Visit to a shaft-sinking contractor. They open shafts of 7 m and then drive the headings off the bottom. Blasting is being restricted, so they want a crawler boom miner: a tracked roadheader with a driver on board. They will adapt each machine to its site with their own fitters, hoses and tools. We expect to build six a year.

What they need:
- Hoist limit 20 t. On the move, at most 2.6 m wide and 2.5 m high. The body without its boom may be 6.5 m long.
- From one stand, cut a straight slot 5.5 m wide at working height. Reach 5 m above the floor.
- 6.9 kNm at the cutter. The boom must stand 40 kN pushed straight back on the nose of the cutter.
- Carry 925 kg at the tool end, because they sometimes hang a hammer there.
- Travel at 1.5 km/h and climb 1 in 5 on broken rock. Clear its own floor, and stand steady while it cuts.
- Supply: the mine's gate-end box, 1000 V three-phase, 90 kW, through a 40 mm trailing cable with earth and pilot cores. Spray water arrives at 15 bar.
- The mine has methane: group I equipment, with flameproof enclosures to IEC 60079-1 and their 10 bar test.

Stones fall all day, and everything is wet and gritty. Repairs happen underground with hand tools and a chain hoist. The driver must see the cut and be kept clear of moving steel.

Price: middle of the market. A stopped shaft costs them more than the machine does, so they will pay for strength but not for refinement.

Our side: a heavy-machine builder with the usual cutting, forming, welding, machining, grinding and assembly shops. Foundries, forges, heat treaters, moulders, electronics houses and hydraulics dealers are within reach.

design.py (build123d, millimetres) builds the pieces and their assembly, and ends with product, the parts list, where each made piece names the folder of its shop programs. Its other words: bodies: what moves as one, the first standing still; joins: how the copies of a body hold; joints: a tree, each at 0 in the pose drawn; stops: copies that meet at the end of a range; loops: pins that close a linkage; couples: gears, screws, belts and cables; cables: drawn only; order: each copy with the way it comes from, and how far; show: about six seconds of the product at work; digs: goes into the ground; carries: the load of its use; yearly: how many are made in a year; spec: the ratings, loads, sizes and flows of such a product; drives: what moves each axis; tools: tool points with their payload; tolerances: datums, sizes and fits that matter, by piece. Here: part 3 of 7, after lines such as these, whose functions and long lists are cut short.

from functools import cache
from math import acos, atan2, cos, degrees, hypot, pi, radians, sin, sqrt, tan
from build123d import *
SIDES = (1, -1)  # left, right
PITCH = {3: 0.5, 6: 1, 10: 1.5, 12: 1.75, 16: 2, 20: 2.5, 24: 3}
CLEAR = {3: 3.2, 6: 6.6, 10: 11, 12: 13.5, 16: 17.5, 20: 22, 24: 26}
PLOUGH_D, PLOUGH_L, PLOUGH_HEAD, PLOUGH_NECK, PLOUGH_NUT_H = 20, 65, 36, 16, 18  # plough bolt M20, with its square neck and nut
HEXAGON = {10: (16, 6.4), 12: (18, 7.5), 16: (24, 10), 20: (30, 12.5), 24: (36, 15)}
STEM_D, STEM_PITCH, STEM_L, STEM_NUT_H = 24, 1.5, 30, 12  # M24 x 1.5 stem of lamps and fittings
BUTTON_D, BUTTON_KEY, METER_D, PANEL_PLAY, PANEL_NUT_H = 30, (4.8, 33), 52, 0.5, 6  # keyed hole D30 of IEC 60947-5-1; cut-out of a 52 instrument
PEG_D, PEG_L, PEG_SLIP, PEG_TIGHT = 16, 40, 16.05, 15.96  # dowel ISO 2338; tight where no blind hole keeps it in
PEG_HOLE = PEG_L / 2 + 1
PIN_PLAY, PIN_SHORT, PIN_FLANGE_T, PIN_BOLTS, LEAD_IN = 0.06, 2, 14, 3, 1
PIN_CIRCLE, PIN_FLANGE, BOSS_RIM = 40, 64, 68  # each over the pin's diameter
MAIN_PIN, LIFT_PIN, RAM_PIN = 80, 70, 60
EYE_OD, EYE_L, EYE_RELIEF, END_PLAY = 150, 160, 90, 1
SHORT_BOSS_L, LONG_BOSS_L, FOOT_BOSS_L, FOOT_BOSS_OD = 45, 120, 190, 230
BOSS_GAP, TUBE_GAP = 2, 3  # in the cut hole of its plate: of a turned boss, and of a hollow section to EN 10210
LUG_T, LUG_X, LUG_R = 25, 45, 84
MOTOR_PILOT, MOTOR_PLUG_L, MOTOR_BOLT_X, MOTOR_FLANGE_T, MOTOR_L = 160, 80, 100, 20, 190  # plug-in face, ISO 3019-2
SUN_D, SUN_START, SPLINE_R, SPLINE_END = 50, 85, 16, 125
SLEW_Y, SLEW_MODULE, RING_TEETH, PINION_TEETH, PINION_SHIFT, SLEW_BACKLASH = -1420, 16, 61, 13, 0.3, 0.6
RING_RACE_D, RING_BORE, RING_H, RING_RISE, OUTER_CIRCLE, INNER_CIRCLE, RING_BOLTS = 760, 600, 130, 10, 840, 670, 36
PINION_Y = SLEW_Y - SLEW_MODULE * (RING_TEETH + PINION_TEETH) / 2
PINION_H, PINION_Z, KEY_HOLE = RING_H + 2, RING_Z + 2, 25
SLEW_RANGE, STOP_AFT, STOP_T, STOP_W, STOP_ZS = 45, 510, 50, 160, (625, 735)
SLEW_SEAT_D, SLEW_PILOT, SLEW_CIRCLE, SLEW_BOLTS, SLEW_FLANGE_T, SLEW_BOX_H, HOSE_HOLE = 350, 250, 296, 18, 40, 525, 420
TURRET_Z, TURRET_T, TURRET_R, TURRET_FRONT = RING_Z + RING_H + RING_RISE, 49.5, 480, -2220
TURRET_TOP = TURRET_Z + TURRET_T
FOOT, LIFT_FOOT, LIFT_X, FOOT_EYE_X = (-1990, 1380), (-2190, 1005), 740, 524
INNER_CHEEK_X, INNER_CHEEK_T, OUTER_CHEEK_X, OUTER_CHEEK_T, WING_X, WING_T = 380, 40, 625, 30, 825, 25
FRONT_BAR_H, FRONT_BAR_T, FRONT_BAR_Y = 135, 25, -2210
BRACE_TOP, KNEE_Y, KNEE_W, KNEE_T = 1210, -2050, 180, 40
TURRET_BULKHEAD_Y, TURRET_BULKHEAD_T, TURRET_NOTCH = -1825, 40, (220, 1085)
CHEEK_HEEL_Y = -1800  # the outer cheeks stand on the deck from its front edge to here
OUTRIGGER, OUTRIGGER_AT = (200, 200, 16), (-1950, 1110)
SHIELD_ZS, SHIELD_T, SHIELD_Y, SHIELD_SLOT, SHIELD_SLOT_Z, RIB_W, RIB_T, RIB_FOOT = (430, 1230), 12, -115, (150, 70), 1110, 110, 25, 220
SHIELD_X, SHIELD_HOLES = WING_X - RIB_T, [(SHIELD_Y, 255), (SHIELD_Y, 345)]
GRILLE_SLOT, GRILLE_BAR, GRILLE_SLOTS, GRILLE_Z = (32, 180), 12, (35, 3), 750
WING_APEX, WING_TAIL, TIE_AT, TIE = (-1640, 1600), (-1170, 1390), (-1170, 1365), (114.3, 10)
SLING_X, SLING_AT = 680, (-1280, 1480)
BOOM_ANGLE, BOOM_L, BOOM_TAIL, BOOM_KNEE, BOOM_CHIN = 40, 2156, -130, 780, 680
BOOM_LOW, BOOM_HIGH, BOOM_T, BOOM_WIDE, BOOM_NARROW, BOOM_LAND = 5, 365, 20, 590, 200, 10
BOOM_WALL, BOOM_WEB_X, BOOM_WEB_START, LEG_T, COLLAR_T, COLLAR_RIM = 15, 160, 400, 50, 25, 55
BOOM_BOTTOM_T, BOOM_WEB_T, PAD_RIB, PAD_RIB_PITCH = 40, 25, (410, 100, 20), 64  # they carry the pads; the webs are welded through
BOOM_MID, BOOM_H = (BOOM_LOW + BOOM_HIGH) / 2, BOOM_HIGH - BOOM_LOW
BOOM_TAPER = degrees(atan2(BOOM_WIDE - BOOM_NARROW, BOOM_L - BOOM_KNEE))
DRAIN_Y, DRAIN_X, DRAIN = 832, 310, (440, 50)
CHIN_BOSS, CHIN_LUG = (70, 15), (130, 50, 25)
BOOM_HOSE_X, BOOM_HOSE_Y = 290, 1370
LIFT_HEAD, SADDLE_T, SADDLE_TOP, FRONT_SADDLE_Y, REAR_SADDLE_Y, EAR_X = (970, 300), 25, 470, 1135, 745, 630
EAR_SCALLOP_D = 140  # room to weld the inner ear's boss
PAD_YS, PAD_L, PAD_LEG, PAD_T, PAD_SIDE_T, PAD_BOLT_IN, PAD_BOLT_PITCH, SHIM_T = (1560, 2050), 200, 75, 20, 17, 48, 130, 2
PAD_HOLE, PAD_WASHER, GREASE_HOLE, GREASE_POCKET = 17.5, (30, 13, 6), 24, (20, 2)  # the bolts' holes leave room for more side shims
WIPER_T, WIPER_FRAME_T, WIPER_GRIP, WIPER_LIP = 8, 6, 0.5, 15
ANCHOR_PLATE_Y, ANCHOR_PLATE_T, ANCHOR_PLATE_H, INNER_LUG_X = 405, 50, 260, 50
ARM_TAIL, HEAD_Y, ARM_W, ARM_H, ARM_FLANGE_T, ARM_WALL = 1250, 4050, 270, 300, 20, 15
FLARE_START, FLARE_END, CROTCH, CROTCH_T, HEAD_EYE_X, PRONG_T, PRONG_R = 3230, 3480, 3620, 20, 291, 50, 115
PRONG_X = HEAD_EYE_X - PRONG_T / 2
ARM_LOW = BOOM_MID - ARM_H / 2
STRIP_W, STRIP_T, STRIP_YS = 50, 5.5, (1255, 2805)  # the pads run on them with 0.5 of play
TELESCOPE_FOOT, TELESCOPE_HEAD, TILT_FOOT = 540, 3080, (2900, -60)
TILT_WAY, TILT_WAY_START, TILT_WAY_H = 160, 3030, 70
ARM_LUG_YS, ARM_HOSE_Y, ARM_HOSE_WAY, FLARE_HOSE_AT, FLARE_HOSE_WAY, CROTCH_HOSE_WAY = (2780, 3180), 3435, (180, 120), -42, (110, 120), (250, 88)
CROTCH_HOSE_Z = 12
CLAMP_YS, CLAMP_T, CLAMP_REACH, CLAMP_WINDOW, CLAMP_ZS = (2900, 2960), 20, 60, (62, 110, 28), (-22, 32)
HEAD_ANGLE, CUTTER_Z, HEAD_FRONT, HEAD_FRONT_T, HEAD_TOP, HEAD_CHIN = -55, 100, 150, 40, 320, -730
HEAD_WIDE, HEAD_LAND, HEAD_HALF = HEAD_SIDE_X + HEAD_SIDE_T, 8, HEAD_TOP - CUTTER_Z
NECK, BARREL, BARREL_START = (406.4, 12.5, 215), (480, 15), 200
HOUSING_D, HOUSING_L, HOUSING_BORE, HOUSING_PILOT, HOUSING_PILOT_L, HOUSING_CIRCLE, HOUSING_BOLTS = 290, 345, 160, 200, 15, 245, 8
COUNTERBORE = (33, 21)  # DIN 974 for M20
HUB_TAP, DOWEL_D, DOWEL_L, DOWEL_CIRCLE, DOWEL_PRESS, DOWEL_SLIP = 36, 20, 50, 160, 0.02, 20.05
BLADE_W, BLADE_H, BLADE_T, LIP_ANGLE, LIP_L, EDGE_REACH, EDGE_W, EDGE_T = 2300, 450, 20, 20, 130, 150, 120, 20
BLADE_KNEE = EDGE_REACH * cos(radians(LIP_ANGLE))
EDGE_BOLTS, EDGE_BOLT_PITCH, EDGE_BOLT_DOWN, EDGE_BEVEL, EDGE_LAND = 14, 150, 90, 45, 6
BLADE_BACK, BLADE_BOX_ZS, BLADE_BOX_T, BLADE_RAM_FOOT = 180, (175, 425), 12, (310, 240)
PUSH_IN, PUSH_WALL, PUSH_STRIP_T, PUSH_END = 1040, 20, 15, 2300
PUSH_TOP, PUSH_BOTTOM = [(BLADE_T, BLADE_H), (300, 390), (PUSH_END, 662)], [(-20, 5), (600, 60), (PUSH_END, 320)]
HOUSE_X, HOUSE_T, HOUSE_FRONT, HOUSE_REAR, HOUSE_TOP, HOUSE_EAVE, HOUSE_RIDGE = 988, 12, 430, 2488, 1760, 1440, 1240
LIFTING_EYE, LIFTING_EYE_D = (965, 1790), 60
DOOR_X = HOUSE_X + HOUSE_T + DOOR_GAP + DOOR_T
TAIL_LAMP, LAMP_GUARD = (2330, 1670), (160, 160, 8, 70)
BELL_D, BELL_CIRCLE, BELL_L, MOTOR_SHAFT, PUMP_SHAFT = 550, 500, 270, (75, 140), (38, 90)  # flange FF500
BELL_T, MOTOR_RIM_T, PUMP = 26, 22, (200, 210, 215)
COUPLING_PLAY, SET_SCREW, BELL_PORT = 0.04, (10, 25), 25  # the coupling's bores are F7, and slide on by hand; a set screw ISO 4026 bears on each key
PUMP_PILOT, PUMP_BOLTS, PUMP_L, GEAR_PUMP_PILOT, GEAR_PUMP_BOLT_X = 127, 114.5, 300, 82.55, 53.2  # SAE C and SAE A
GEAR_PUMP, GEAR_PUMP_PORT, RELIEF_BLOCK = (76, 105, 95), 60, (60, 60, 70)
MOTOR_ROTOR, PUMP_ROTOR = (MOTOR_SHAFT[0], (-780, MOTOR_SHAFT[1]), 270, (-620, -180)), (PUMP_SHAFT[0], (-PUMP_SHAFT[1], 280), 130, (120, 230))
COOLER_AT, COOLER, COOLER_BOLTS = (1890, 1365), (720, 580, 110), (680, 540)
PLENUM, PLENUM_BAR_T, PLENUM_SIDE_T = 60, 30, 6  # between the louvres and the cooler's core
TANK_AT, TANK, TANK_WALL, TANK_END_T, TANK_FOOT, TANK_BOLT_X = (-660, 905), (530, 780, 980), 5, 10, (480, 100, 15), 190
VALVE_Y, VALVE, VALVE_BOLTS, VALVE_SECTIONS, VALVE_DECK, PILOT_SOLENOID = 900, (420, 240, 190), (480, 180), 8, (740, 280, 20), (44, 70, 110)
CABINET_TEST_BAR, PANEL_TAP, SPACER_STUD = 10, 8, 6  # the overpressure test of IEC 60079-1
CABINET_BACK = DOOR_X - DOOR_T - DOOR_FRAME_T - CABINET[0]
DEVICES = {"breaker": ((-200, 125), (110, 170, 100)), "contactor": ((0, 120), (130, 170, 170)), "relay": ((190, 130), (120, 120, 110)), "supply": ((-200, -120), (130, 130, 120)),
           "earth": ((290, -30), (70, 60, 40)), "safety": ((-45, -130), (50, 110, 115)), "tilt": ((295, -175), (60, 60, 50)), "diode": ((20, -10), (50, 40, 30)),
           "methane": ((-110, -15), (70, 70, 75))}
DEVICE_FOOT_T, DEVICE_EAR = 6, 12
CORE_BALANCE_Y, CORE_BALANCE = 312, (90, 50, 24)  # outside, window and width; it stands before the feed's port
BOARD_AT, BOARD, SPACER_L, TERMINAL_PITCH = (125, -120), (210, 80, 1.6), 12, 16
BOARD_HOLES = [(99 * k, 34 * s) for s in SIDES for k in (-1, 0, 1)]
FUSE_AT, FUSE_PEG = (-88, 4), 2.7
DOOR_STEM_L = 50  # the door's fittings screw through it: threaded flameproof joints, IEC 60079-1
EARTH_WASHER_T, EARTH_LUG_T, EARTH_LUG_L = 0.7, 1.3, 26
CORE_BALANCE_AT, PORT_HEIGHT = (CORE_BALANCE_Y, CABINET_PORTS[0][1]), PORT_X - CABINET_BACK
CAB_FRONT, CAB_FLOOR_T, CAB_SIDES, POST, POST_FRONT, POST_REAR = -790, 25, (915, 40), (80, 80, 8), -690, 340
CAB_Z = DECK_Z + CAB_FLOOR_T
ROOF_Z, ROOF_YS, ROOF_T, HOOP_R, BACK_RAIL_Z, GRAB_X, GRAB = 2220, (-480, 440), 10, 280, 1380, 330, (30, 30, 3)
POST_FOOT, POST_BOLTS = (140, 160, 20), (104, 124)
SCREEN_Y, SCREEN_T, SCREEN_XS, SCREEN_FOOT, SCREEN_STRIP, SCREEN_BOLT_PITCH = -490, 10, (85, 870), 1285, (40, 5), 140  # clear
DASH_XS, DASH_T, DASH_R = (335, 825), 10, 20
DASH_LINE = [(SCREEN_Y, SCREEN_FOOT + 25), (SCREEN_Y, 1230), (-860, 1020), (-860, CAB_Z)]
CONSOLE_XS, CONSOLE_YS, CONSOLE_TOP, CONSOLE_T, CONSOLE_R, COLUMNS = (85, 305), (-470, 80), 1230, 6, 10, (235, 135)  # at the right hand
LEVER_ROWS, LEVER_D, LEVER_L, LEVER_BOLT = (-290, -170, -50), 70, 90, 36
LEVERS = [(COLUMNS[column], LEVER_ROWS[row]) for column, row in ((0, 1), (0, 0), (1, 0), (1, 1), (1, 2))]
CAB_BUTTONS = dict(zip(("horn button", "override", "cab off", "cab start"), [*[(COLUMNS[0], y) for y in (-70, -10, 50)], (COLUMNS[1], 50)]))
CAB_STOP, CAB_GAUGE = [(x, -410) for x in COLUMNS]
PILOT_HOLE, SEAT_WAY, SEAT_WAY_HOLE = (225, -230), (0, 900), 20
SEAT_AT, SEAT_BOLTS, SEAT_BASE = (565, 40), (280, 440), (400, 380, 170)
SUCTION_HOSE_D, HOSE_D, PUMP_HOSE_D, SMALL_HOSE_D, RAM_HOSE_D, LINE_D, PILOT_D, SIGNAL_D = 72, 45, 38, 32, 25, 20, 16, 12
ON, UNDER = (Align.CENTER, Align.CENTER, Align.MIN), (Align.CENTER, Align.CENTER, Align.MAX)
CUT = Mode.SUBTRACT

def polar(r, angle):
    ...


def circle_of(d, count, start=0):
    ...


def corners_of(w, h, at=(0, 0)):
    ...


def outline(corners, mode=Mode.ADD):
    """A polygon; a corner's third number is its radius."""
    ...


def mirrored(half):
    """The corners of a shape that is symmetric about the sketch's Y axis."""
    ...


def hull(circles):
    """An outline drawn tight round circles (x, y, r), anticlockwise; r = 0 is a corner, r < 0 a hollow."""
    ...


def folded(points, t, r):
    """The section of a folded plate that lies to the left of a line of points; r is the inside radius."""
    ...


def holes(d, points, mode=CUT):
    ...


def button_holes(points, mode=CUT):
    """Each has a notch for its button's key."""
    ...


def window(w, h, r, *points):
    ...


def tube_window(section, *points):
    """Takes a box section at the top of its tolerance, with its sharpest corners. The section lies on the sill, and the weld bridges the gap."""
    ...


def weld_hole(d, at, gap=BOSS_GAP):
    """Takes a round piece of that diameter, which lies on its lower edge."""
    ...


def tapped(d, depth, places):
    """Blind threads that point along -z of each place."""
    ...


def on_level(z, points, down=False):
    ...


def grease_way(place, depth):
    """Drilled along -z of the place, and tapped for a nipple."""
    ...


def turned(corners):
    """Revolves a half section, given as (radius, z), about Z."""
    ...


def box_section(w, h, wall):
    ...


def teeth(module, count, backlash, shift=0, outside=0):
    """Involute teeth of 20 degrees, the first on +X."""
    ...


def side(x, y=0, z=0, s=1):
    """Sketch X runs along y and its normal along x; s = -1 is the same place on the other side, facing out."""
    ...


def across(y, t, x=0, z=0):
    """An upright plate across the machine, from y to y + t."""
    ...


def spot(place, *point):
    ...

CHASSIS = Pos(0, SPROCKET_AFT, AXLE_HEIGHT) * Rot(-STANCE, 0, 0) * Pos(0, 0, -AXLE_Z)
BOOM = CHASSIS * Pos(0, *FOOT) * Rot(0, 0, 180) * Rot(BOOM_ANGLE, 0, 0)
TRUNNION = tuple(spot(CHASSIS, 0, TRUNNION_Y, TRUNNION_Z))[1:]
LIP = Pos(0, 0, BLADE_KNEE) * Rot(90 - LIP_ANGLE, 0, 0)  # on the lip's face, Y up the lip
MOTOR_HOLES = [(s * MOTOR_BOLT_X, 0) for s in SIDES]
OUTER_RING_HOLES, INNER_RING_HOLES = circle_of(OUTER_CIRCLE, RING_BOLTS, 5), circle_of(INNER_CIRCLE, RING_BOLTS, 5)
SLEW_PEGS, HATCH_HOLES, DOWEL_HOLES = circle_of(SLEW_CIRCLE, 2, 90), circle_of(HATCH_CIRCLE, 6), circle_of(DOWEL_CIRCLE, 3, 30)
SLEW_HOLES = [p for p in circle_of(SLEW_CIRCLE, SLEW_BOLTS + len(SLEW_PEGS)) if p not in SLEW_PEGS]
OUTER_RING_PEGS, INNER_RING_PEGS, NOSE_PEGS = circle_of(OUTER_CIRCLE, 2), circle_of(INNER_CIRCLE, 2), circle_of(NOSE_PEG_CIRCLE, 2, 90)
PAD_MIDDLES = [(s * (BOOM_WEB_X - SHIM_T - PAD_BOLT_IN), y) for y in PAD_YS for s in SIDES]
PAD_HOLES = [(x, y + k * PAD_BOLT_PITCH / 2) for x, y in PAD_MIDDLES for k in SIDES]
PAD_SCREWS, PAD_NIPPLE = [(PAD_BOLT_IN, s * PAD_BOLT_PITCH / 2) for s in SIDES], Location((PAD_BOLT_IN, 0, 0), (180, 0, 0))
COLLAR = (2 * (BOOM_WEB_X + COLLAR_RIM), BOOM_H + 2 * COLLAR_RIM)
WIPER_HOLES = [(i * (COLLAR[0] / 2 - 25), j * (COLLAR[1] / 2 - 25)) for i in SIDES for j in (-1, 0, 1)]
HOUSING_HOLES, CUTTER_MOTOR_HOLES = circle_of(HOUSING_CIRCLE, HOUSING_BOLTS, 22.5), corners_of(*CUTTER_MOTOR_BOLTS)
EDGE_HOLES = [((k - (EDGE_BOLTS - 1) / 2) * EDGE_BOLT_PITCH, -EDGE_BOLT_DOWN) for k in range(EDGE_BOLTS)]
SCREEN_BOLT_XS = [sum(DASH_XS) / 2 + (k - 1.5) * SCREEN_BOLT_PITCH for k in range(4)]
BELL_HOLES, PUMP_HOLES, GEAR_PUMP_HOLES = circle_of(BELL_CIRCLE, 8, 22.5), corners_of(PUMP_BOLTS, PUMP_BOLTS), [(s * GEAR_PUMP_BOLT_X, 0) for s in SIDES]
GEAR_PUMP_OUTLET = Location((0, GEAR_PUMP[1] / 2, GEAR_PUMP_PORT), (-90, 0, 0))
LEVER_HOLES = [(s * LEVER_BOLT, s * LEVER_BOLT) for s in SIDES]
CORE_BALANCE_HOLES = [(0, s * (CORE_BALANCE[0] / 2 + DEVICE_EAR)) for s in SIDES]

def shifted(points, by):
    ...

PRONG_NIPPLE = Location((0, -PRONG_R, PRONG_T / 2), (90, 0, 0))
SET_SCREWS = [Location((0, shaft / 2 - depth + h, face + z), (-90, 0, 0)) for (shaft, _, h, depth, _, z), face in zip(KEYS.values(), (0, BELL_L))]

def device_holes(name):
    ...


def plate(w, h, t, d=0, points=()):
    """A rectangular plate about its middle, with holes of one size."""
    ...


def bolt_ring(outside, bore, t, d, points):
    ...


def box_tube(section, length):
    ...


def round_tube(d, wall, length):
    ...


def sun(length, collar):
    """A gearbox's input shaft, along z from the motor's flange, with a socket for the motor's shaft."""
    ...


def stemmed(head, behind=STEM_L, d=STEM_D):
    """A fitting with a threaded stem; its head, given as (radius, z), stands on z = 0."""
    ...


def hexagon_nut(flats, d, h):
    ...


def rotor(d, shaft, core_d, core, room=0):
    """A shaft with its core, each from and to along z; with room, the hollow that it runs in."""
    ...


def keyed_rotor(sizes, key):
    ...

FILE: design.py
@cache
def make_set_screw():
    """Hexagon socket and flat point; z = 0 is its top face."""
    d, length = SET_SCREW
    with BuildPart() as part:
        Cylinder(d / 2, length, align=UNDER)
        chamfer(part.edges().filter_by(GeomType.CIRCLE).sort_by(Axis.Z)[0], PITCH[d])
        with BuildSketch():
            RegularPolygon(d / 4, 6, major_radius=False)
        extrude(amount=-0.6 * d, mode=CUT)
    return part.part


@cache
def make_bell_housing():
    """The set screw on the pump's side is driven through its inspection port."""
    with BuildPart() as part:
        turned([(225, 0), (BELL_D / 2, 0), (BELL_D / 2, BELL_T), (228, BELL_T), (150, BELL_L), (PUMP_PILOT / 2, BELL_L), (PUMP_PILOT / 2, BELL_L - 25), (140, BELL_L - 25), (214, 10), (225, 10)])
        with Locations(*BELL_HOLES):
            Hole(16 / 2)
        with Locations(*on_level(BELL_L, PUMP_HOLES)):
            Hole(12 / 2, 26)
        with Locations(SET_SCREWS[1]):
            Cylinder(BELL_PORT / 2, BELL_D / 2, align=ON, mode=CUT)
    return part.part


@cache
def make_piston_pump():
    with BuildPart() as part:
        with BuildSketch():
            RectangleRounded(150, 150, 16)
            holes(CLEAR[12], PUMP_HOLES)
        extrude(amount=20)
        turned([(0, -12), (PUMP_PILOT / 2 - 0.05, -12), (PUMP_PILOT / 2 - 0.05, 90), (0, 90)])
        with BuildSketch(Plane.XY.offset(PUMP_L)):
            RectangleRounded(*PUMP[:2], 70)
        extrude(amount=-PUMP[2])
        with Locations((0, 125, 200)):
            Box(60, 50, 130)  # load-sensing regulator
        with Locations((0, 0, PUMP_L)):
            Hole(GEAR_PUMP_PILOT / 2, 8)
        tapped(10, 16, on_level(PUMP_L, GEAR_PUMP_HOLES))
        add(rotor(*PUMP_ROTOR, 0.05), mode=CUT)
    return part.part


@cache
def make_pump_rotor():
    return keyed_rotor(PUMP_ROTOR, "Pump key")


@cache
def make_gear_pump():
    with BuildPart() as part:
        with BuildSketch():
            hull([(GEAR_PUMP_BOLT_X, 0, 13), (0, 1, 47), (-GEAR_PUMP_BOLT_X, 0, 13), (0, -1, 47)])
            holes(CLEAR[10], GEAR_PUMP_HOLES)
        extrude(amount=13)
        Cylinder(GEAR_PUMP_PILOT / 2 - 0.05, 6, align=UNDER)
        with BuildSketch(Plane.XY.offset(13)):
            RectangleRounded(*GEAR_PUMP[:2], 15)
        extrude(amount=GEAR_PUMP[2])
        with Locations(GEAR_PUMP_OUTLET):
            Hole(STEM_D / 2, STEM_L + 2)
    return part.part


@cache
def make_relief_valve():
    """On the gear pump's outlet, across the two hoses of the cooler's fan."""
    with BuildPart() as part:
        add(stemmed([(18, 0), (18, 12), (0, 12)]))
        with Locations((0, 0, 12)):
            Box(*RELIEF_BLOCK, align=ON)
        with Locations(Location((0, 0, RELIEF_BLOCK[2] / 2), (0, 90, 0))):
            Cylinder(12, RELIEF_BLOCK[0] + 60)  # the two cartridges
    return part.part


@cache
def make_oil_cooler():
    """Core, shroud and fan motor; z = 0 lies on the plenum."""
    w, h, t = COOLER
    with BuildPart() as part:
        Box(w, h, t, align=UNDER)
        with Locations(*[(0, 20 * k, 0) for k in range(-12, 13)]):
            Box(w - 90, 8, 2 * t + 2, mode=CUT)
        turned([(235, -t), (245, -t), (245, -t - 70), (70, -t - 70), (70, -t - 110), (0, -t - 110), (0, -t - 62), (235, -t - 62)])
        with Locations(*on_level(-t - 66, circle_of(310, 6))):
            Cylinder(70, 10, mode=CUT)
        tapped(12, 24, on_level(0, corners_of(*COOLER_BOLTS)))
    return part.part


@cache
def make_plenum_bar():
    """Along z, above or below the louvres; the cooler's bolts pass through it along Y."""
    with BuildPart() as part:
        Box(PLENUM_BAR_T, PLENUM, COOLER[0])
        with Locations(*[Location((0, 0, s * COOLER_BOLTS[0] / 2), (90, 0, 0)) for s in SIDES]):
            Hole(CLEAR[12] / 2)
    return part.part


@cache
def make_plenum_side():
    return plate(PLENUM, COOLER_BOLTS[1] - PLENUM_BAR_T, PLENUM_SIDE_T)


@cache
def make_valve_bank():
    w, d, h = VALVE
    with BuildPart() as part:
        with BuildSketch():
            RectangleRounded(VALVE_BOLTS[0] + 50, d, 15)
            holes(CLEAR[16], corners_of(*VALVE_BOLTS))
        extrude(amount=TANK_FOOT[2])
        Box(w, d - 80, h - 20, align=ON)
        with GridLocations(w / VALVE_SECTIONS - 4, 0, VALVE_SECTIONS, 1):
            Box(w / VALVE_SECTIONS - 8, d - 60, h, align=ON)
        with Locations(Location((0, 0, h / 2), (90, 0, 0))):
            with GridLocations(w / VALVE_SECTIONS - 4, 0, VALVE_SECTIONS, 1):
                Cylinder(18, d + 60)  # pilot caps
        with Locations(side(w / 2, 0, PILOT_SOLENOID[2], -1)):
            Cylinder(PILOT_SOLENOID[0] / 2, PILOT_SOLENOID[1], align=ON)  # shuts off the pilot oil and vents the levers
    return part.part


# ---------------------------------------------------------------- Electrics

@cache
def make_device(name):
    """A switchgear unit or terminal block on its mounting foot, with a terminal ledge at top and bottom."""
    w, h, depth = DEVICES[name][1]
    with BuildPart() as part:
        with BuildSketch():
            Rectangle(w + 4 * DEVICE_EAR, h)
            holes(CLEAR[6], device_holes(name))
        extrude(amount=DEVICE_FOOT_T)
        Box(w, h, 0.6 * depth, align=ON)
        Box(w, 0.6 * h, depth, align=ON)
        with Locations((0, 0, 0.6 * depth)):
            with GridLocations(w / 3.5, 0.8 * h, 3, 2):
                Cylinder(7, 6, align=ON)
        if name == "breaker":
            Cylinder(5, DOOR_X - CABINET_BACK - DOOR_STEM_L + 12, align=ON)  # shaft to the door's handle
    return part.part


@cache
def make_core_balance():
    """A ring on a foot; the feed's three phases pass through it along X, and its earth and pilot cores beside it."""
    outside, bore, w = CORE_BALANCE
    with BuildPart() as part:
        add(plate(w, outside + 4 * DEVICE_EAR, DEVICE_FOOT_T, CLEAR[6], CORE_BALANCE_HOLES))
        with BuildSketch(Plane.YZ):
            hull([(outside / 2 - 5, 0, 0), (0, PORT_HEIGHT, outside / 2), (5 - outside / 2, 0, 0)])
            holes(bore, [(0, PORT_HEIGHT)])
        extrude(amount=w / 2, both=True)
    return part.part


@cache
def make_earth_washer():
    return round_tube(11, 2.3, EARTH_WASHER_T)


@cache
def make_earth_lug():
    """The wire goes into its barrel along X."""
    with BuildPart() as part:
        with BuildSketch():
            hull([(0, 0, 6), (EARTH_LUG_L - 4, 0, 4)])
            Circle(CLEAR[6] / 2, mode=CUT)
        extrude(amount=EARTH_LUG_T)
        with Locations(Location((EARTH_LUG_L, 0, 4.5), (0, 90, 0))):
            Cylinder(4, 14, align=UNDER)
    return part.part


@cache
def make_interlock_board():
    with BuildPart() as part:
        add(plate(*BOARD, CLEAR[3], BOARD_HOLES))
        with Locations(FUSE_AT):
            Hole(FUSE_PEG / 2)
    return part.part


@cache
def make_spacer():
    with BuildPart() as part:
        with BuildSketch():
            RegularPolygon(2.75, 6, major_radius=False)
        extrude(amount=SPACER_L)
        Cylinder(3 / 2, SPACER_STUD, align=UNDER)
        with Locations((0, 0, SPACER_L)):
            Hole(3 / 2, 7)
    return part.part


# ---------------------------------------------------------------- Operator's place

POST_Z = CAB_Z + POST_FOOT[2]
ROOF_UNDER, TUBE_X = ROOF_Z - POST[1] / 2, CAB_SIDES[1] + POST[0] / 2


@cache
def make_canopy_hoop():
    """Front post and roof rail in one; it rises along z and bends aft."""
    height, length = ROOF_Z - POST_Z, ROOF_YS[1] - POST_FRONT
    with BuildPart() as part:
        with BuildLine(Plane.YZ) as path:
            FilletPolyline((0, 0), (0, height), (length, height), radius=HOOP_R)
        with BuildSketch():
            box_section(*POST)
        sweep(path=path.wire())
    return part.part


@cache
def make_canopy_post():
    return box_tube(POST, ROOF_UNDER - POST_Z)


@cache
def make_canopy_tube():
    return box_tube(POST, CAB_SIDES[0] - CAB_SIDES[1] - POST[0])


@cache
def make_front_tube():
    """The screen is bolted to its face toward -X."""
    with BuildPart() as part:
        add(make_canopy_tube())
        with Locations(*[Location((-POST[0] / 2, 0, x - TUBE_X), (0, -90, 0)) for x in SCREEN_BOLT_XS]):
            Hole(10 / 2, 2 * POST[2])
    return part.part


@cache
def make_screen():
    """Keeps hands and head out of the turret's sweep, and flying rock out of the cab."""
    (left, right), low, high = SCREEN_XS, SCREEN_FOOT - 30, ROOF_Z + 30
    with BuildPart() as part:
        with BuildSketch():
            outline([(left, low, 20), (right, low, 20), (right, high, 20), (left, high, 20)])
            holes(12, [(x, z) for x in SCREEN_BOLT_XS for z in (SCREEN_FOOT, ROOF_Z)])
        extrude(amount=SCREEN_T)
    return part.part


@cache
def make_screen_strip():
    return plate(DASH_XS[1] - DASH_XS[0], *SCREEN_STRIP, CLEAR[10], [(x - sum(DASH_XS) / 2, 0) for x in SCREEN_BOLT_XS])


@cache
def make_grab_post():
    return box_tube(GRAB, ROOF_UNDER - BACK_RAIL_Z - POST[1] / 2)


@cache
def make_canopy_roof():
    with BuildPart() as part:
        with BuildSketch():
            RectangleRounded(CAB_SIDES[0] - CAB_SIDES[1] + POST[0] / 2, ROOF_YS[1] - ROOF_YS[0], 15)
        extrude(amount=ROOF_T)
    return part.part


@cache
def make_post_foot():
    return plate(*POST_FOOT, CLEAR[16], corners_of(*POST_BOLTS))


@cache
def make_dash():
    with BuildPart() as part:
        with BuildSketch(Plane.YZ.offset(DASH_XS[0])):
            folded(DASH_LINE, DASH_T, DASH_R)
        extrude(amount=DASH_XS[1] - DASH_XS[0])
        with Locations(*[across(SCREEN_Y, 0, x, SCREEN_FOOT) for x in SCREEN_BOLT_XS]):
            Hole(10 / 2, 2 * DASH_T)
    return part.part


@cache
def make_dash_end():
    _, (y, z), knee, toe = DASH_LINE
    with BuildPart() as part:
        with BuildSketch():
            outline([toe, (y + DASH_T, CAB_Z), (y + DASH_T, z), (y, z), (*knee, DASH_R + DASH_T)])
        extrude(amount=DASH_T)
    return part.part


@cache
def make_console():
    """Its top is z = 0; it is open on the side away from the seat."""
    (inner, outer), height = CONSOLE_XS, CONSOLE_TOP - CAB_Z
    with BuildPart() as part:
        with BuildSketch(Plane.XZ.offset(-CONSOLE_YS[1])):
            folded([(outer, -height), (outer, 0), (inner, 0)], CONSOLE_T, CONSOLE_R)
        extrude(amount=CONSOLE_YS[1] - CONSOLE_YS[0])
        with BuildSketch():
            button_holes([CAB_STOP, *CAB_BUTTONS.values()], Mode.ADD)
            holes(METER_D + PANEL_PLAY, [CAB_GAUGE], Mode.ADD)
            holes(LEVER_D + 2, LEVERS, Mode.ADD)
            holes(6, [p for at in LEVERS for p in shifted(LEVER_HOLES, at)], Mode.ADD)
        extrude(amount=-CONSOLE_T, mode=CUT)
        with Locations(side(outer, SEAT_WAY[0], SEAT_WAY[1] - CONSOLE_TOP)):
            Hole(SEAT_WAY_HOLE / 2, 2 * CONSOLE_T)
    return part.part


@cache
def make_console_end():
    (inner, outer), height = CONSOLE_XS, CONSOLE_TOP - CAB_Z
    with BuildPart() as part:
        with BuildSketch():
            outline([(inner, -height), (outer, -height), (outer, 0, CONSOLE_R + CONSOLE_T), (inner, 0)])
        extrude(amount=CONSOLE_T)
    return part.part


def lever(grip):
    """A pilot valve on its flange; the grip is given as (radius, z)."""
    with BuildPart() as part:
        with BuildSketch():
            RectangleRounded(90, 90, 8)
            holes(CLEAR[6], LEVER_HOLES)
        extrude(amount=10)
        turned([(0, -LEVER_L), (LEVER_D / 2, -LEVER_L), (LEVER_D / 2, 12), (22, 30), (8, 42), *grip])
    return part.part


@cache
def make_pilot_lever():
    return lever([(8, 55), (18, 62), (20, 100, 12), (0, 100)])


@cache
def make_cutter_lever():
    return lever([(8, 70), (24, 76), (24, 95, 9), (0, 95)])


@cache
def make_blade_lever():
    """The collar under its knob is lifted to let it out of neutral."""
    return lever([(8, 50), (17, 50), (17, 56), (8, 56), (8, 66), (15, 70), (15, 92, 10), (0, 92)])


@cache
def make_seat():
    """Suspension seat with a head rest; it faces -y."""
    with BuildPart() as part:
        with BuildSketch():
            RectangleRounded(SEAT_BOLTS[0] + 50, SEAT_BOLTS[1] + 50, 20)
            holes(CLEAR[12], corners_of(*SEAT_BOLTS))
        extrude(amount=8)
        Box(*SEAT_BASE, align=ON)
        with BuildSketch(Plane.YZ):
            outline([(-270, 160, 30), (215, 160, 30), (250, 640, 25), (175, 660, 30), (130, 260, 40), (-270, 285, 50)])
        extrude(amount=250, both=True)
        with BuildSketch(Plane.YZ):
            outline([(190, 620), (245, 620), (255, 840, 25), (185, 850, 25)])
        extrude(amount=140, both=True)
    return part.part


# ---------------------------------------------------------------- Blade

@cache
def make_blade_face():
    x, z = polar(LIP_L, 270 - LIP_ANGLE)
    with BuildPart() as part:
        with BuildSketch(Plane.YZ):
            folded([(0, BLADE_H), (0, BLADE_KNEE), (x, BLADE_KNEE + z)], BLADE_T, 3 * BLADE_T)
        extrude(amount=BLADE_W / 2, both=True)
        with Locations(*[LIP * Pos(*p) for p in EDGE_HOLES]):
            Hole(CLEAR[PLOUGH_D] / 2, BLADE_T + 1)
    return part.part


@cache
def make_cutting_edge():
    """On the lip, Y up; the bevel runs along its foot, and square holes keep the bolts from turning."""
    foot, bevel = -EDGE_REACH, (EDGE_T - EDGE_LAND) / tan(radians(EDGE_BEVEL))
    with BuildPart() as part:
        with BuildSketch(Plane.YZ):
            outline([(foot, 0), (foot + EDGE_W, 0), (foot + EDGE_W, EDGE_T), (foot + bevel, EDGE_T), (foot, EDGE_LAND)])
        extrude(amount=BLADE_W / 2, both=True)
        with Locations(*on_level(EDGE_T, EDGE_HOLES)):
            CounterSinkHole(PLOUGH_D / 2, PLOUGH_HEAD / 2, counter_sink_angle=90)
            Box(PLOUGH_D + 1, PLOUGH_D + 1, EDGE_T, align=UNDER, mode=CUT)
    return part.part


@cache
def make_plough_bolt():
    r = PLOUGH_D / 2
    with BuildPart() as part:
        turned([(0, -PLOUGH_L), (r - 1, -PLOUGH_L), (r, 1 - PLOUGH_L), (r, r - PLOUGH_HEAD / 2), (PLOUGH_HEAD / 2, 0), (0, 0)])
        Box(PLOUGH_D + 0.4, PLOUGH_D + 0.4, PLOUGH_NECK, align=UNDER)
    return part.part


@cache
def make_plough_nut():
    return hexagon_nut(HEXAGON[PLOUGH_D][0], PLOUGH_D, PLOUGH_NUT_H)


@cache
def make_blade_back():
    low, high = BLADE_BOX_ZS
    with BuildPart() as part:
        with BuildSketch(Plane.YZ):
            folded([(BLADE_T, low), (BLADE_BACK, low), (BLADE_BACK, high), (BLADE_T, high)], BLADE_BOX_T, 3 * BLADE_BOX_T)
        extrude(amount=PUSH_IN, both=True)
    return part.part


@cache
def make_blade_lug():
    """Straddles the back, and is welded along both its flanges and to the face."""
    (low, high), r = BLADE_BOX_ZS, 4 * BLADE_BOX_T
    with BuildPart() as part:
        with BuildSketch():
            hull([(*BLADE_RAM_FOOT, LUG_R), (BLADE_BACK, BLADE_H - 30, 30), (BLADE_T, BLADE_H, 0), (BLADE_T, low - 20, 0), (BLADE_BACK, low - 15, 30)])
            outline([(0, low), (BLADE_BACK, low, r), (BLADE_BACK, high, r), (0, high)], CUT)
            weld_hole(RAM_PIN + BOSS_RIM, BLADE_RAM_FOOT)
        extrude(amount=LUG_T)
    return part.part


@cache
def make_push_arm_side():
    knee = BLADE_KNEE - BLADE_T * tan(radians(LIP_ANGLE / 2))
    toe = (BLADE_T - (knee - PUSH_BOTTOM[0][1]) * tan(radians(LIP_ANGLE)), PUSH_BOTTOM[0][1])
    with BuildPart() as part:
        with BuildSketch():
            outline([toe, (*PUSH_BOTTOM[1], 80), (*PUSH_BOTTOM[2], 50), (*PUSH_TOP[2], 50), (*PUSH_TOP[1], 80), PUSH_TOP[0], (BLADE_T, knee)])
            weld_hole(MAIN_PIN + BOSS_RIM, TRUNNION)
        extrude(amount=PUSH_WALL)
    return part.part


def push_strip(points):
    with BuildPart() as part:
        with BuildSketch(Plane.YZ):
            folded(points, PUSH_STRIP_T, 3 * PUSH_STRIP_T)
        extrude(amount=(BLADE_W / 2 - PUSH_IN) / 2 - PUSH_WALL, both=True)
    return part.part


@cache
def make_push_arm_top():
    return push_strip([(PUSH_END - 170, PUSH_TOP[2][1] - 30), (PUSH_TOP[1][0], PUSH_TOP[1][1] - 8), (BLADE_T + 4, BLADE_H - 8)])


@cache
def make_push_arm_bottom():
    return push_strip([(BLADE_T, 17), (PUSH_BOTTOM[1][0], PUSH_BOTTOM[1][1] + 8), (PUSH_END - 30, PUSH_BOTTOM[2][1] + 3)])


# ---------------------------------------------------------------- Slewing ring and turret

RACE = [(RING_RACE_D / 2 + r, RING_H / 2 + z) for r, z in ((0, -15), (15, 0), (0, 15))]  # the row of balls


@cache
def make_outer_ring():
    with BuildPart() as part:
        with BuildSketch():
            teeth(SLEW_MODULE, RING_TEETH, SLEW_BACKLASH, -PINION_SHIFT)
            holes(CLEAR[20], OUTER_RING_HOLES)
        extrude(amount=RING_H)
        with BuildSketch(Plane.XZ):
            outline([(0, 0), (RING_RACE_D / 2, 0), *RACE, (RING_RACE_D / 2, RING_H), (0, RING_H)])
        revolve(axis=Axis.Z, mode=CUT)
        with Locations(*on_level(RING_H, OUTER_RING_HOLES)):
            Cylinder(COUNTERBORE[0] / 2, COUNTERBORE[1], align=UNDER, mode=CUT)
        with Locations(*[(y, x) for x, y in OUTER_RING_PEGS]):
            Hole(PEG_SLIP / 2)
    return part.part


@cache
def make_inner_ring():
    top = RING_H + RING_RISE
    with BuildPart() as part:
        turned([(RING_BORE / 2, 10), *shifted([(RING_RACE_D / 2, 10), *RACE, (RING_RACE_D / 2, top)], (-0.05, 0)), (RING_BORE / 2, top)])
        tapped(20, 38, on_level(top, INNER_RING_HOLES))
        with Locations(*on_level(top, INNER_RING_PEGS)):
            Hole(PEG_D / 2, PEG_HOLE)
    return part.part


@cache
def make_slew_gearbox():
    """Stands on the deck at z = 0, with the motor's pocket on top."""
    pocket = SLEW_BOX_H - MOTOR_PLUG_L - 2
    with BuildPart() as part:
        turned([(55.05, -TURRET_T), (SLEW_PILOT / 2 - 0.03, -TURRET_T), (SLEW_PILOT / 2 - 0.03, 0), (170, 0), (170, SLEW_FLANGE_T), (120, SLEW_FLANGE_T), (125, 170), (195, 220, 15), (195, 340, 15), (130, 380, 15), (130, SLEW_BOX_H),
                (MOTOR_PILOT / 2, SLEW_BOX_H), (MOTOR_PILOT / 2, pocket), (SUN_D / 2 + 0.05, pocket), (SUN_D / 2 + 0.05, 400), (45, 400), (45, 380), (SUN_D / 2 + 0.05, 380), (SUN_D / 2 + 0.05, 320),
                (140, 320), (140, 240), (55.05, 240)])
        with Locations(*SLEW_HOLES):
            Hole(CLEAR[20] / 2, SLEW_FLANGE_T + 1)
        with Locations(*SLEW_PEGS):
            Hole(DOWEL_SLIP / 2, DOWEL_L / 2 + LEAD_IN)
        tapped(16, 26, on_level(SLEW_BOX_H, MOTOR_HOLES))
    return part.part


@cache
def make_slew_output():
    """Shaft and pinion in one; the pinion passes through the gearbox's seat."""
    with BuildPart() as part:
        with BuildSketch(Plane.XY.offset(PINION_Z - TURRET_TOP)):
            teeth(SLEW_MODULE, PINION_TEETH, SLEW_BACKLASH, PINION_SHIFT)
        extrude(amount=PINION_H)
        turned([(0, PINION_Z - TURRET_TOP), (55, PINION_Z - TURRET_TOP), (55, 240.1), (139, 240.1), (139, 319.9), (0, 319.9)])
    return part.part


@cache
def make_slew_sun():
    return sun(SLEW_BOX_H - 321, SLEW_BOX_H - 400)

@cache
def make_turret_deck():
    """About the slew axis; a dog on each side meets the stop at the end of the swing. A key reaches every bolt of the outer ring through four holes."""
    front, drive = TURRET_FRONT - SLEW_Y, (0, PINION_Y - SLEW_Y)
    corner, heel = OUTER_CHEEK_X + OUTER_CHEEK_T, CHEEK_HEEL_Y - SLEW_Y
    with BuildPart() as part:
        with BuildSketch():
            hull([(corner, front + 20, 20), (corner, heel, 20), (0, 0, TURRET_R), (-corner, heel, 20), (-corner, front + 20, 20)])
            for s in SIDES:
                face = [spot(Rot(0, 0, -SLEW_RANGE), STOP_W / 2, y) for y in (TURRET_R - 40, STOP_AFT + STOP_T)]
                outline([(s * x, y) for x, y in [(TURRET_R - 5, 0), (face[1].X + 50, face[1].Y - 50), *[(p.X, p.Y) for p in face[::-1]]]][::s])
            Circle(HOSE_HOLE / 2, mode=CUT)
            holes(CLEAR[20], INNER_RING_HOLES)
            holes(PEG_SLIP, INNER_RING_PEGS)
            holes(KEY_HOLE, circle_of(OUTER_CIRCLE, 4, 45))
            weld_hole(SLEW_SEAT_D, drive)
        extrude(amount=TURRET_T)
    return part.part


@cache
def make_gearbox_seat():
    """The pilot takes the pinion's side force; the bolts' grip and two dowels take the torque."""
    with BuildPart() as part:
        add(bolt_ring(SLEW_SEAT_D, SLEW_PILOT, TURRET_T, 20, SLEW_HOLES))
        with Locations(*on_level(TURRET_T, SLEW_PEGS)):
            Hole(DOWEL_D / 2, DOWEL_L / 2 + LEAD_IN)
    return part.part


@cache
def make_inner_cheek():
    with BuildPart() as part:
        with BuildSketch():
            hull([(TURRET_FRONT + 10, TURRET_TOP, 0), (SLEW_Y + 170, TURRET_TOP, 0), (SLEW_Y + 150, TURRET_TOP + 50, 20), (*FOOT, FOOT_BOSS_OD / 2 + 45)])
            weld_hole(FOOT_BOSS_OD, FOOT)
        extrude(amount=INNER_CHEEK_T)
    return part.part


@cache
def make_outer_cheek():
    y, z = OUTRIGGER_AT
    with BuildPart() as part:
        with BuildSketch():
            hull([(*LIFT_FOOT, 100), (TURRET_FRONT, TURRET_TOP, 0), (CHEEK_HEEL_Y, TURRET_TOP, 0), (y + 110, z + 110, 40), (*FOOT, 115)])
            weld_hole(MAIN_PIN + BOSS_RIM, FOOT)
            weld_hole(LIFT_PIN + BOSS_RIM, LIFT_FOOT)
            tube_window(OUTRIGGER, OUTRIGGER_AT)
        extrude(amount=OUTER_CHEEK_T)
    return part.part


@cache
def make_turret_wing():
    """Outer cheek of the lift ram; the hollow in its front edge lets the foot pin in."""
    y, z = OUTRIGGER_AT
    with BuildPart() as part:
        with BuildSketch():
            hull([(*LIFT_FOOT, 100), (y + 80, z - 80, 50), (*WING_TAIL, 125), (*WING_APEX, 50), (*FOOT, -90)])
            weld_hole(LIFT_PIN + BOSS_RIM, LIFT_FOOT)
            holes(20, [tuple(spot(CHASSIS.inverse() * BOOM, 0, *p))[1:] for p in SHIELD_HOLES])
        extrude(amount=WING_T)
    return part.part


@cache
def make_turret_bulkhead():
    """Ties the inner cheeks together behind the gearbox; with the knees it takes the outriggers' moment."""
    half, floor = TURRET_NOTCH[0] / 2, TURRET_NOTCH[1]
    with BuildPart() as part:
        with BuildSketch():
            outline(mirrored([(INNER_CHEEK_X, TURRET_TOP), (INNER_CHEEK_X, BRACE_TOP), (half, BRACE_TOP, 30), (half, floor, 90)]))
        extrude(amount=TURRET_BULKHEAD_T)
    return part.part


@cache
def make_turret_knee():
    h = BRACE_TOP - TURRET_TOP
    with BuildPart() as part:
        with BuildSketch():
            outline([(0, 0), (KNEE_W, 0), (KNEE_W, 15), (15, h), (0, h)])
        extrude(amount=KNEE_T)
    return part.part


@cache
def make_outrigger():
    return box_tube(OUTRIGGER, WING_X - INNER_CHEEK_X - INNER_CHEEK_T)


@cache
def make_front_bar():
    return plate(2 * INNER_CHEEK_X, FRONT_BAR_H, FRONT_BAR_T)


@cache
def make_tie_tube():
    return round_tube(*TIE, 2 * WING_X)


@cache
def make_sling_eye():
    """On the tie tube; with the housing's two eyes, the machine hangs from four about its centre of mass."""
    with BuildPart() as part:
        with BuildSketch():
            hull([(*TIE_AT, TIE[0] / 2 + 30), (*SLING_AT, LIFTING_EYE_D)])
            weld_hole(TIE[0], TIE_AT, TUBE_GAP)
            holes(LIFTING_EYE_D, [SLING_AT])
        extrude(amount=WING_T)
    return part.part


@cache
def make_rock_shield():
    """Stops rock that slides down the boom, short of the operator, who watches the cut through its grille."""
    with BuildPart() as part:
        with BuildSketch():
            outline(mirrored([(SHIELD_X, z) for z in SHIELD_ZS]))
            window(*SHIELD_SLOT, 25, *[(215 * k, SHIELD_SLOT_Z) for k in range(-3, 4)])
            with Locations((0, GRILLE_Z)):
                with GridLocations(*[size + GRILLE_BAR for size in GRILLE_SLOT], *GRILLE_SLOTS):
                    RectangleRounded(*GRILLE_SLOT, 8, mode=CUT)
        extrude(amount=SHIELD_T)
    return part.part


@cache
def make_shield_rib():
    """Its foot is bolted inside the turret's wing."""
    with BuildPart() as part:
        with BuildSketch():
            with Locations((SHIELD_Y, 0)):
                outline(mirrored([(RIB_W / 2, RIB_FOOT, 20), (RIB_W / 2, SHIELD_ZS[0]), (20, SHIELD_ZS[1] + 10, 10)]))
            holes(CLEAR[20], SHIELD_HOLES)
        extrude(amount=RIB_T)
    return part.part


# ---------------------------------------------------------------- Boom

def boom_plan(start):
    return mirrored([(BOOM_WIDE + BOOM_LAND, start), (BOOM_WIDE + BOOM_LAND, BOOM_KNEE), (BOOM_NARROW + BOOM_LAND, BOOM_L)])


def pad_openings():
    holes(PAD_HOLE, PAD_HOLES)
    holes(GREASE_HOLE, PAD_MIDDLES)


@cache
def make_boom_bottom():
    with BuildPart() as part:
        with BuildSketch():
            outline(boom_plan(BOOM_CHIN))
            window(*DRAIN, DRAIN[1] / 2 - 1, *[(s * DRAIN_X, DRAIN_Y) for s in SIDES])
            pad_openings()
        extrude(amount=BOOM_BOTTOM_T)
    return part.part


@cache
def make_chin_boss():
    """Between the drain slots."""
    return round_tube(CHIN_BOSS[0], 20, CHIN_BOSS[1])


@cache
def make_chin_lug():
    """Juts out from the bottom plate's edge, and keeps the hoses off it."""
    w, h, t = CHIN_LUG
    with BuildPart() as part:
        with BuildSketch():
            outline(mirrored([(w / 2, 0), (w / 2, -h, 20)]))
        extrude(amount=t)
    return part.part


@cache
def make_boom_top():
    """Between the saddles it reaches out to the inner ears and takes the lift rams' thrust; these seams are welded through from above, before the cap goes on."""
    with BuildPart() as part:
        with BuildSketch():
            outline(boom_plan(BOOM_TAIL))
            outline(mirrored([(EAR_X, REAR_SADDLE_Y + SADDLE_T), (EAR_X, FRONT_SADDLE_Y)]))
            holes(EAR_SCALLOP_D, [(s * EAR_X, LIFT_HEAD[0]) for s in SIDES])
            window(150, 300, 40, *[(s * BOOM_HOSE_X, BOOM_HOSE_Y) for s in SIDES])
            pad_openings()
        extrude(amount=BOOM_T)
    return part.part


@cache
def make_pad_rib():
    """Across the top plate from web to web, between the rear pads' screws; it keeps the pads from prying the plate up."""
    w, h, t = PAD_RIB
    with BuildPart() as part:
        with BuildSketch():
            outline(mirrored([(w / 2, 0), (w / 2, 20), (BOOM_WEB_X - 30, h, 30)]))
        extrude(amount=t)
    return part.part


BOOM_SIDE_L = 1420


@cache
def make_boom_side():
    return plate(BOOM_SIDE_L, BOOM_H, BOOM_WALL)


@cache
def make_boom_web():
    with BuildPart() as part:
        with BuildSketch():
            outline([(BOOM_WEB_START, BOOM_HIGH), (BOOM_WEB_START, BOOM_HIGH - ANCHOR_PLATE_H - 15, 30), (BOOM_CHIN - 100, BOOM_LOW, 30), (BOOM_L, BOOM_LOW), (BOOM_L, BOOM_HIGH)])
            weld_hole(RAM_PIN + BOSS_RIM, (TELESCOPE_FOOT, BOOM_MID))
        extrude(amount=BOOM_WEB_T)
    return part.part


@cache
def make_anchor_plate():
    """Between the webs; its two lugs hold the telescope's pin close beside the ram's eye."""
    return plate(2 * BOOM_WEB_X, ANCHOR_PLATE_H, ANCHOR_PLATE_T)


@cache
def make_boom_lug():
    root = ANCHOR_PLATE_Y + ANCHOR_PLATE_T
    with BuildPart() as part:
        with BuildSketch():
            hull([(TELESCOPE_FOOT, BOOM_MID, LUG_R), (root, BOOM_HIGH - 20, 0), (root, BOOM_HIGH - ANCHOR_PLATE_H, 0)])
            weld_hole(RAM_PIN + BOSS_RIM, (TELESCOPE_FOOT, BOOM_MID))
        extrude(amount=LUG_T)
    return part.part


@cache
def make_boom_leg():
    """The telescope's pin goes in through the upper hole."""
    with BuildPart() as part:
        with BuildSketch():
            hull([(0, 0, EYE_OD / 2 + 50), (BOOM_CHIN - 20, BOOM_LOW, 0), (BOOM_KNEE, BOOM_LOW, 0), (BOOM_KNEE, BOOM_HIGH, 0), (BOOM_TAIL + 10, BOOM_HIGH, 0)])
            weld_hole(EYE_OD, (0, 0))
            holes(RAM_PIN + BOSS_RIM + 12, [(TELESCOPE_FOOT, BOOM_MID)])
        extrude(amount=LEG_T)
    return part.part


BOOM_BULKHEAD_W = BOOM_WIDE - LEG_T - BOOM_WEB_X - BOOM_WEB_T


@cache
def make_boom_bulkhead():
    with BuildPart() as part:
        with BuildSketch():
            Rectangle(BOOM_BULKHEAD_W, BOOM_H)
            window(240, 150, 50, (0, 50))
        extrude(amount=BOOM_T)
    return part.part


def collar_plate(opening, t, d):
    with BuildPart() as part:
        with BuildSketch():
            RectangleRounded(*COLLAR, 20)
            RectangleRounded(*opening, 4, mode=CUT)
            holes(d, WIPER_HOLES)
        extrude(amount=t)
    return part.part


@cache
def make_boom_collar():
    return collar_plate((2 * BOOM_WEB_X + 8, BOOM_H + 8), COLLAR_T, 10)


@cache
def make_wiper():
    """Rubber, cut a little smaller than the arm with its strips."""
    w, h = ARM_W / 2 - WIPER_GRIP, ARM_H / 2 - WIPER_GRIP
    x, y = ARM_W / 2 - STRIP_W + WIPER_GRIP, ARM_H / 2 - STRIP_W + WIPER_GRIP
    quarter = [(w, y), (w + STRIP_T, y), (w + STRIP_T, h), (w, h + STRIP_T), (x, h + STRIP_T), (x, h)]
    with BuildPart() as part:
        with BuildSketch():
            RectangleRounded(*COLLAR, 20)
            outline(mirrored([(a, -b) for a, b in quarter[::-1]] + quarter), CUT)
            holes(CLEAR[10], WIPER_HOLES)
        extrude(amount=WIPER_T)
    return part.part


@cache
def make_wiper_frame():
    return collar_plate((ARM_W + 2 * WIPER_LIP, ARM_H + 2 * WIPER_LIP), WIPER_FRAME_T, CLEAR[10])


def saddle(y, low):
    """Sits astride the boom at y and reaches down to low beside it."""
    half = BOOM_WIDE + BOOM_LAND - max(0, y - BOOM_KNEE) * tan(radians(BOOM_TAPER)) + 0.5
    with BuildPart() as part:
        with BuildSketch():
            outline(mirrored([(half, BOOM_HIGH + BOOM_T), (half, low), (WING_X, low), (WING_X, SADDLE_TOP)]))
        extrude(amount=SADDLE_T)
    return part.part


@cache
def make_front_saddle():
    return saddle(FRONT_SADDLE_Y, 130)


@cache
def make_rear_saddle():
    return saddle(REAR_SADDLE_Y, 320)


@cache
def make_saddle_cap():
    return plate(2 * WING_X, FRONT_SADDLE_Y + SADDLE_T - REAR_SADDLE_Y - 2 * BOOM_LAND, BOOM_T)


@cache
def make_lamp_plate():
    """Stands on the saddle and shuts the back of a lamp's guard; the lamp looks along the boom, past the head."""
    w, h = LAMP_GUARD[0] / 2, LAMP_GUARD[1] / 2
    with BuildPart() as part:
        with BuildSketch():
            outline(mirrored([(w + BOOM_LAND, -h), (w + BOOM_LAND, h + BOOM_LAND, 25)]))
            Circle(STEM_D / 2, mode=CUT)
        extrude(amount=HOUSE_T)
    return part.part


@cache
def make_outer_ear():
    front, top = FRONT_SADDLE_Y + SADDLE_T + 15, SADDLE_TOP + BOOM_T + 10
    with BuildPart() as part:
        with BuildSketch():
            outline([(front, 115, 30), (front, top, 30), (REAR_SADDLE_Y - 20, top, 100), (340, 360, 25), (680, 200), (820, 115, 60)])
            weld_hole(LIFT_PIN + BOSS_RIM, LIFT_HEAD)
        extrude(amount=WING_T)
    return part.part


@cache
def make_inner_ear():
    rear = REAR_SADDLE_Y + SADDLE_T
    with BuildPart() as part:
        with BuildSketch():
            outline([(rear, SADDLE_TOP), (rear, 320), (LIFT_HEAD[0] - 80, 180, 50), (FRONT_SADDLE_Y, 180), (FRONT_SADDLE_Y, SADDLE_TOP)])
            weld_hole(LIFT_PIN + BOSS_RIM, LIFT_HEAD)
        extrude(amount=WING_T)
    return part.part


@cache
def make_slide_pad():
    """An angle in a corner of the boom, screwed and greased through its face z = 0; the pocket leads grease to both legs."""
    width, depth = GREASE_POCKET
    with BuildPart() as part:
        with BuildSketch(Plane.XZ):
            RectangleRounded(PAD_LEG, PAD_LEG, 1.5 * SHIM_T, align=Align.MIN)
            with Locations((PAD_SIDE_T, PAD_T)):
                Rectangle(PAD_LEG, PAD_LEG, align=Align.MIN, mode=CUT)
        extrude(amount=PAD_L / 2, both=True)
        with BuildSketch(Plane.XY.offset(PAD_T)):
            with Locations(((PAD_SIDE_T + 0.5 + PAD_BOLT_IN + width / 2) / 2, 0)):
                SlotOverall(PAD_BOLT_IN + width / 2 - PAD_SIDE_T - 0.5, width)
        extrude(amount=-depth, mode=CUT)
        with Locations(*PAD_SCREWS):
            Hole(12 / 2)
        grease_way(PAD_NIPPLE, PAD_LEG)
    return part.part


def shim_holes(mode=CUT):
    holes(CLEAR[12], PAD_SCREWS, mode)
    holes(GREASE_HOLE, [(PAD_BOLT_IN, 0)], mode)


@cache
def make_pad_shim():
    """Its thickness is chosen to set the arm's play up and down, and again as the pad wears."""
    with BuildPart() as part:
        with BuildSketch():
            Rectangle(PAD_LEG, PAD_L, align=(Align.MIN, Align.CENTER))
            shim_holes()
        extrude(amount=SHIM_T)
    return part.part


@cache
def make_corner_shim():
    """Wraps the pad's corner; its thickness is chosen to set the play sideways."""
    with BuildPart() as part:
        with BuildSketch(Plane.XZ):
            folded([(PAD_LEG, 0), (0, 0), (0, PAD_LEG - 5)], SHIM_T, 1.5 * SHIM_T)
        extrude(amount=PAD_L / 2, both=True)
        with BuildSketch():
            shim_holes(Mode.ADD)
        extrude(amount=-SHIM_T, mode=CUT)
    return part.part


@cache
def make_pad_washer():
    outside, bore, t = PAD_WASHER
    return round_tube(outside, (outside - bore) / 2, t)


@cache
def make_hose_clamp():
    """Stands out from the arm's side along X; the hoses' ends pass through it before the insert goes in."""
    with BuildPart() as part:
        with BuildSketch():
            outline([(0, -75), (CLAMP_REACH + 51, -75, 45), (CLAMP_REACH + 51, 75, 45), (0, 75)])
            window(*CLAMP_WINDOW, (CLAMP_REACH, 0))
        extrude(amount=CLAMP_T)
    return part.part


@cache
def make_clamp_insert():
    """Slit rubber with a flange and a lip; it grips a thick hose and a thin one."""
    with BuildPart() as part:
        for z, t, rim in ((-3, 3, 0.8), (0, CLAMP_T, 0), (CLAMP_T, 4, 5)):
            with BuildSketch(Plane.XY.offset(z)):
                RectangleRounded(CLAMP_WINDOW[0] + 2 * rim, CLAMP_WINDOW[1] + 2 * rim, CLAMP_WINDOW[2] + rim)
            extrude(amount=t)
        for d, y in zip((HOSE_D, LINE_D), CLAMP_ZS):
            with Locations((0, y)):
                Hole(d / 2)
    return part.part


# ---------------------------------------------------------------- Arm

def arm_plan():
    return mirrored([(ARM_W / 2, ARM_TAIL), (ARM_W / 2, FLARE_START), (PRONG_X, FLARE_END), (PRONG_X, CROTCH)])


@cache
def make_arm_top():
    with BuildPart() as part:
        with BuildSketch():
            outline(arm_plan())
        extrude(amount=ARM_FLANGE_T)
    return part.part


@cache
def make_arm_bottom():
    """The tilt ram swings into its slot."""
    with BuildPart() as part:
        with BuildSketch():
            outline(arm_plan())
            window(TILT_WAY, 2 * (CROTCH - TILT_WAY_START), 60, (0, CROTCH))
        extrude(amount=ARM_FLANGE_T)
    return part.part


ARM_WEB_H = ARM_H - 2 * ARM_FLANGE_T
FLARE_ANGLE, FLARE_L = degrees(atan2(PRONG_X - ARM_W / 2, FLARE_END - FLARE_START)), 245


@cache
def make_arm_side():
    with BuildPart() as part:
        with BuildSketch():
            with Locations((ARM_TAIL, 0)):
                Rectangle(CROTCH - CROTCH_T - ARM_TAIL, ARM_WEB_H, align=(Align.MIN, Align.CENTER))
            weld_hole(RAM_PIN + BOSS_RIM, (TELESCOPE_HEAD, 0))
            window(*ARM_HOSE_WAY, 40, (ARM_HOSE_Y, 0))
        extrude(amount=ARM_WALL)
    return part.part


@cache
def make_wear_strip():
    """Welded along a corner of the arm, then ground straight and left bare."""
    return plate(STRIP_W, STRIP_YS[1] - STRIP_YS[0], STRIP_T)


@cache
def make_arm_lug():
    """Holds the telescope's pin beside the ram's eye, and backs the tilt ram's lug."""
    (rear, front), half = ARM_LUG_YS, ARM_WEB_H / 2
    with BuildPart() as part:
        with BuildSketch():
            outline([(rear, -half), (TILT_WAY_START - 10, -half), (front, TILT_WAY_H - half), (front, half), (rear, half)])
            weld_hole(RAM_PIN + BOSS_RIM, (TELESCOPE_HEAD, 0))
        extrude(amount=LUG_T)
    return part.part


@cache
def make_arm_flare():
    """The head's hoses go into the arm at its window."""
    with BuildPart() as part:
        with BuildSketch():
            Rectangle(FLARE_L, ARM_WEB_H)
            window(*FLARE_HOSE_WAY, 30, (FLARE_HOSE_AT, 0))
        extrude(amount=ARM_WALL)
    return part.part


@cache
def make_arm_bulkhead():
    with BuildPart() as part:
        with BuildSketch():
            Rectangle(2 * PRONG_X, ARM_WEB_H)
            window(TILT_WAY, 2 * TILT_WAY_H, 40, (0, -ARM_WEB_H / 2))
            window(*CROTCH_HOSE_WAY, 25, (0, CROTCH_HOSE_Z))
        extrude(amount=CROTCH_T)
    return part.part


@cache
def make_arm_prong():
    """About the head's pin."""
    root, neck = FLARE_END - HEAD_Y, CROTCH - HEAD_Y + 20
    with BuildPart() as part:
        with BuildSketch():
            outline([(root, -ARM_H / 2), (neck, -ARM_H / 2), (neck + 150, -PRONG_R), (0, -PRONG_R), (0, PRONG_R), (neck + 150, PRONG_R), (neck, ARM_H / 2), (root, ARM_H / 2)])
            Circle(PRONG_R)
            weld_hole(EYE_OD, (0, 0))
        extrude(amount=PRONG_T)
        grease_way(PRONG_NIPPLE, PRONG_R)
    return part.part


@cache
def make_tilt_lug():
    y, z = TILT_FOOT
    with BuildPart() as part:
        with BuildSketch():
            hull([(y, z, LUG_R), (y + LUG_R + 3, ARM_LOW, 0), (y - LUG_R - 3, ARM_LOW, 0)])
            weld_hole(RAM_PIN + BOSS_RIM, TILT_FOOT)
        extrude(amount=LUG_T)
    return part.part


# ---------------------------------------------------------------- Head

@cache
def make_head_front():
    """About the cutter's axis; z = 0 is its back, where the motor lies."""
    with BuildPart() as part:
        with BuildSketch():
            Rectangle(2 * (HEAD_WIDE + HEAD_LAND), 2 * HEAD_HALF)
            Circle(NECK[0] / 2 + 12)
            Circle(HOUSING_PILOT / 2, mode=CUT)
            holes(CLEAR[20], HOUSING_HOLES)
            holes(20, CUTTER_MOTOR_HOLES)
        extrude(amount=HEAD_FRONT_T)
        with Locations(*HOUSING_HOLES):
            Cylinder(COUNTERBORE[0] / 2, COUNTERBORE[1], align=ON, mode=CUT)
    return part.part
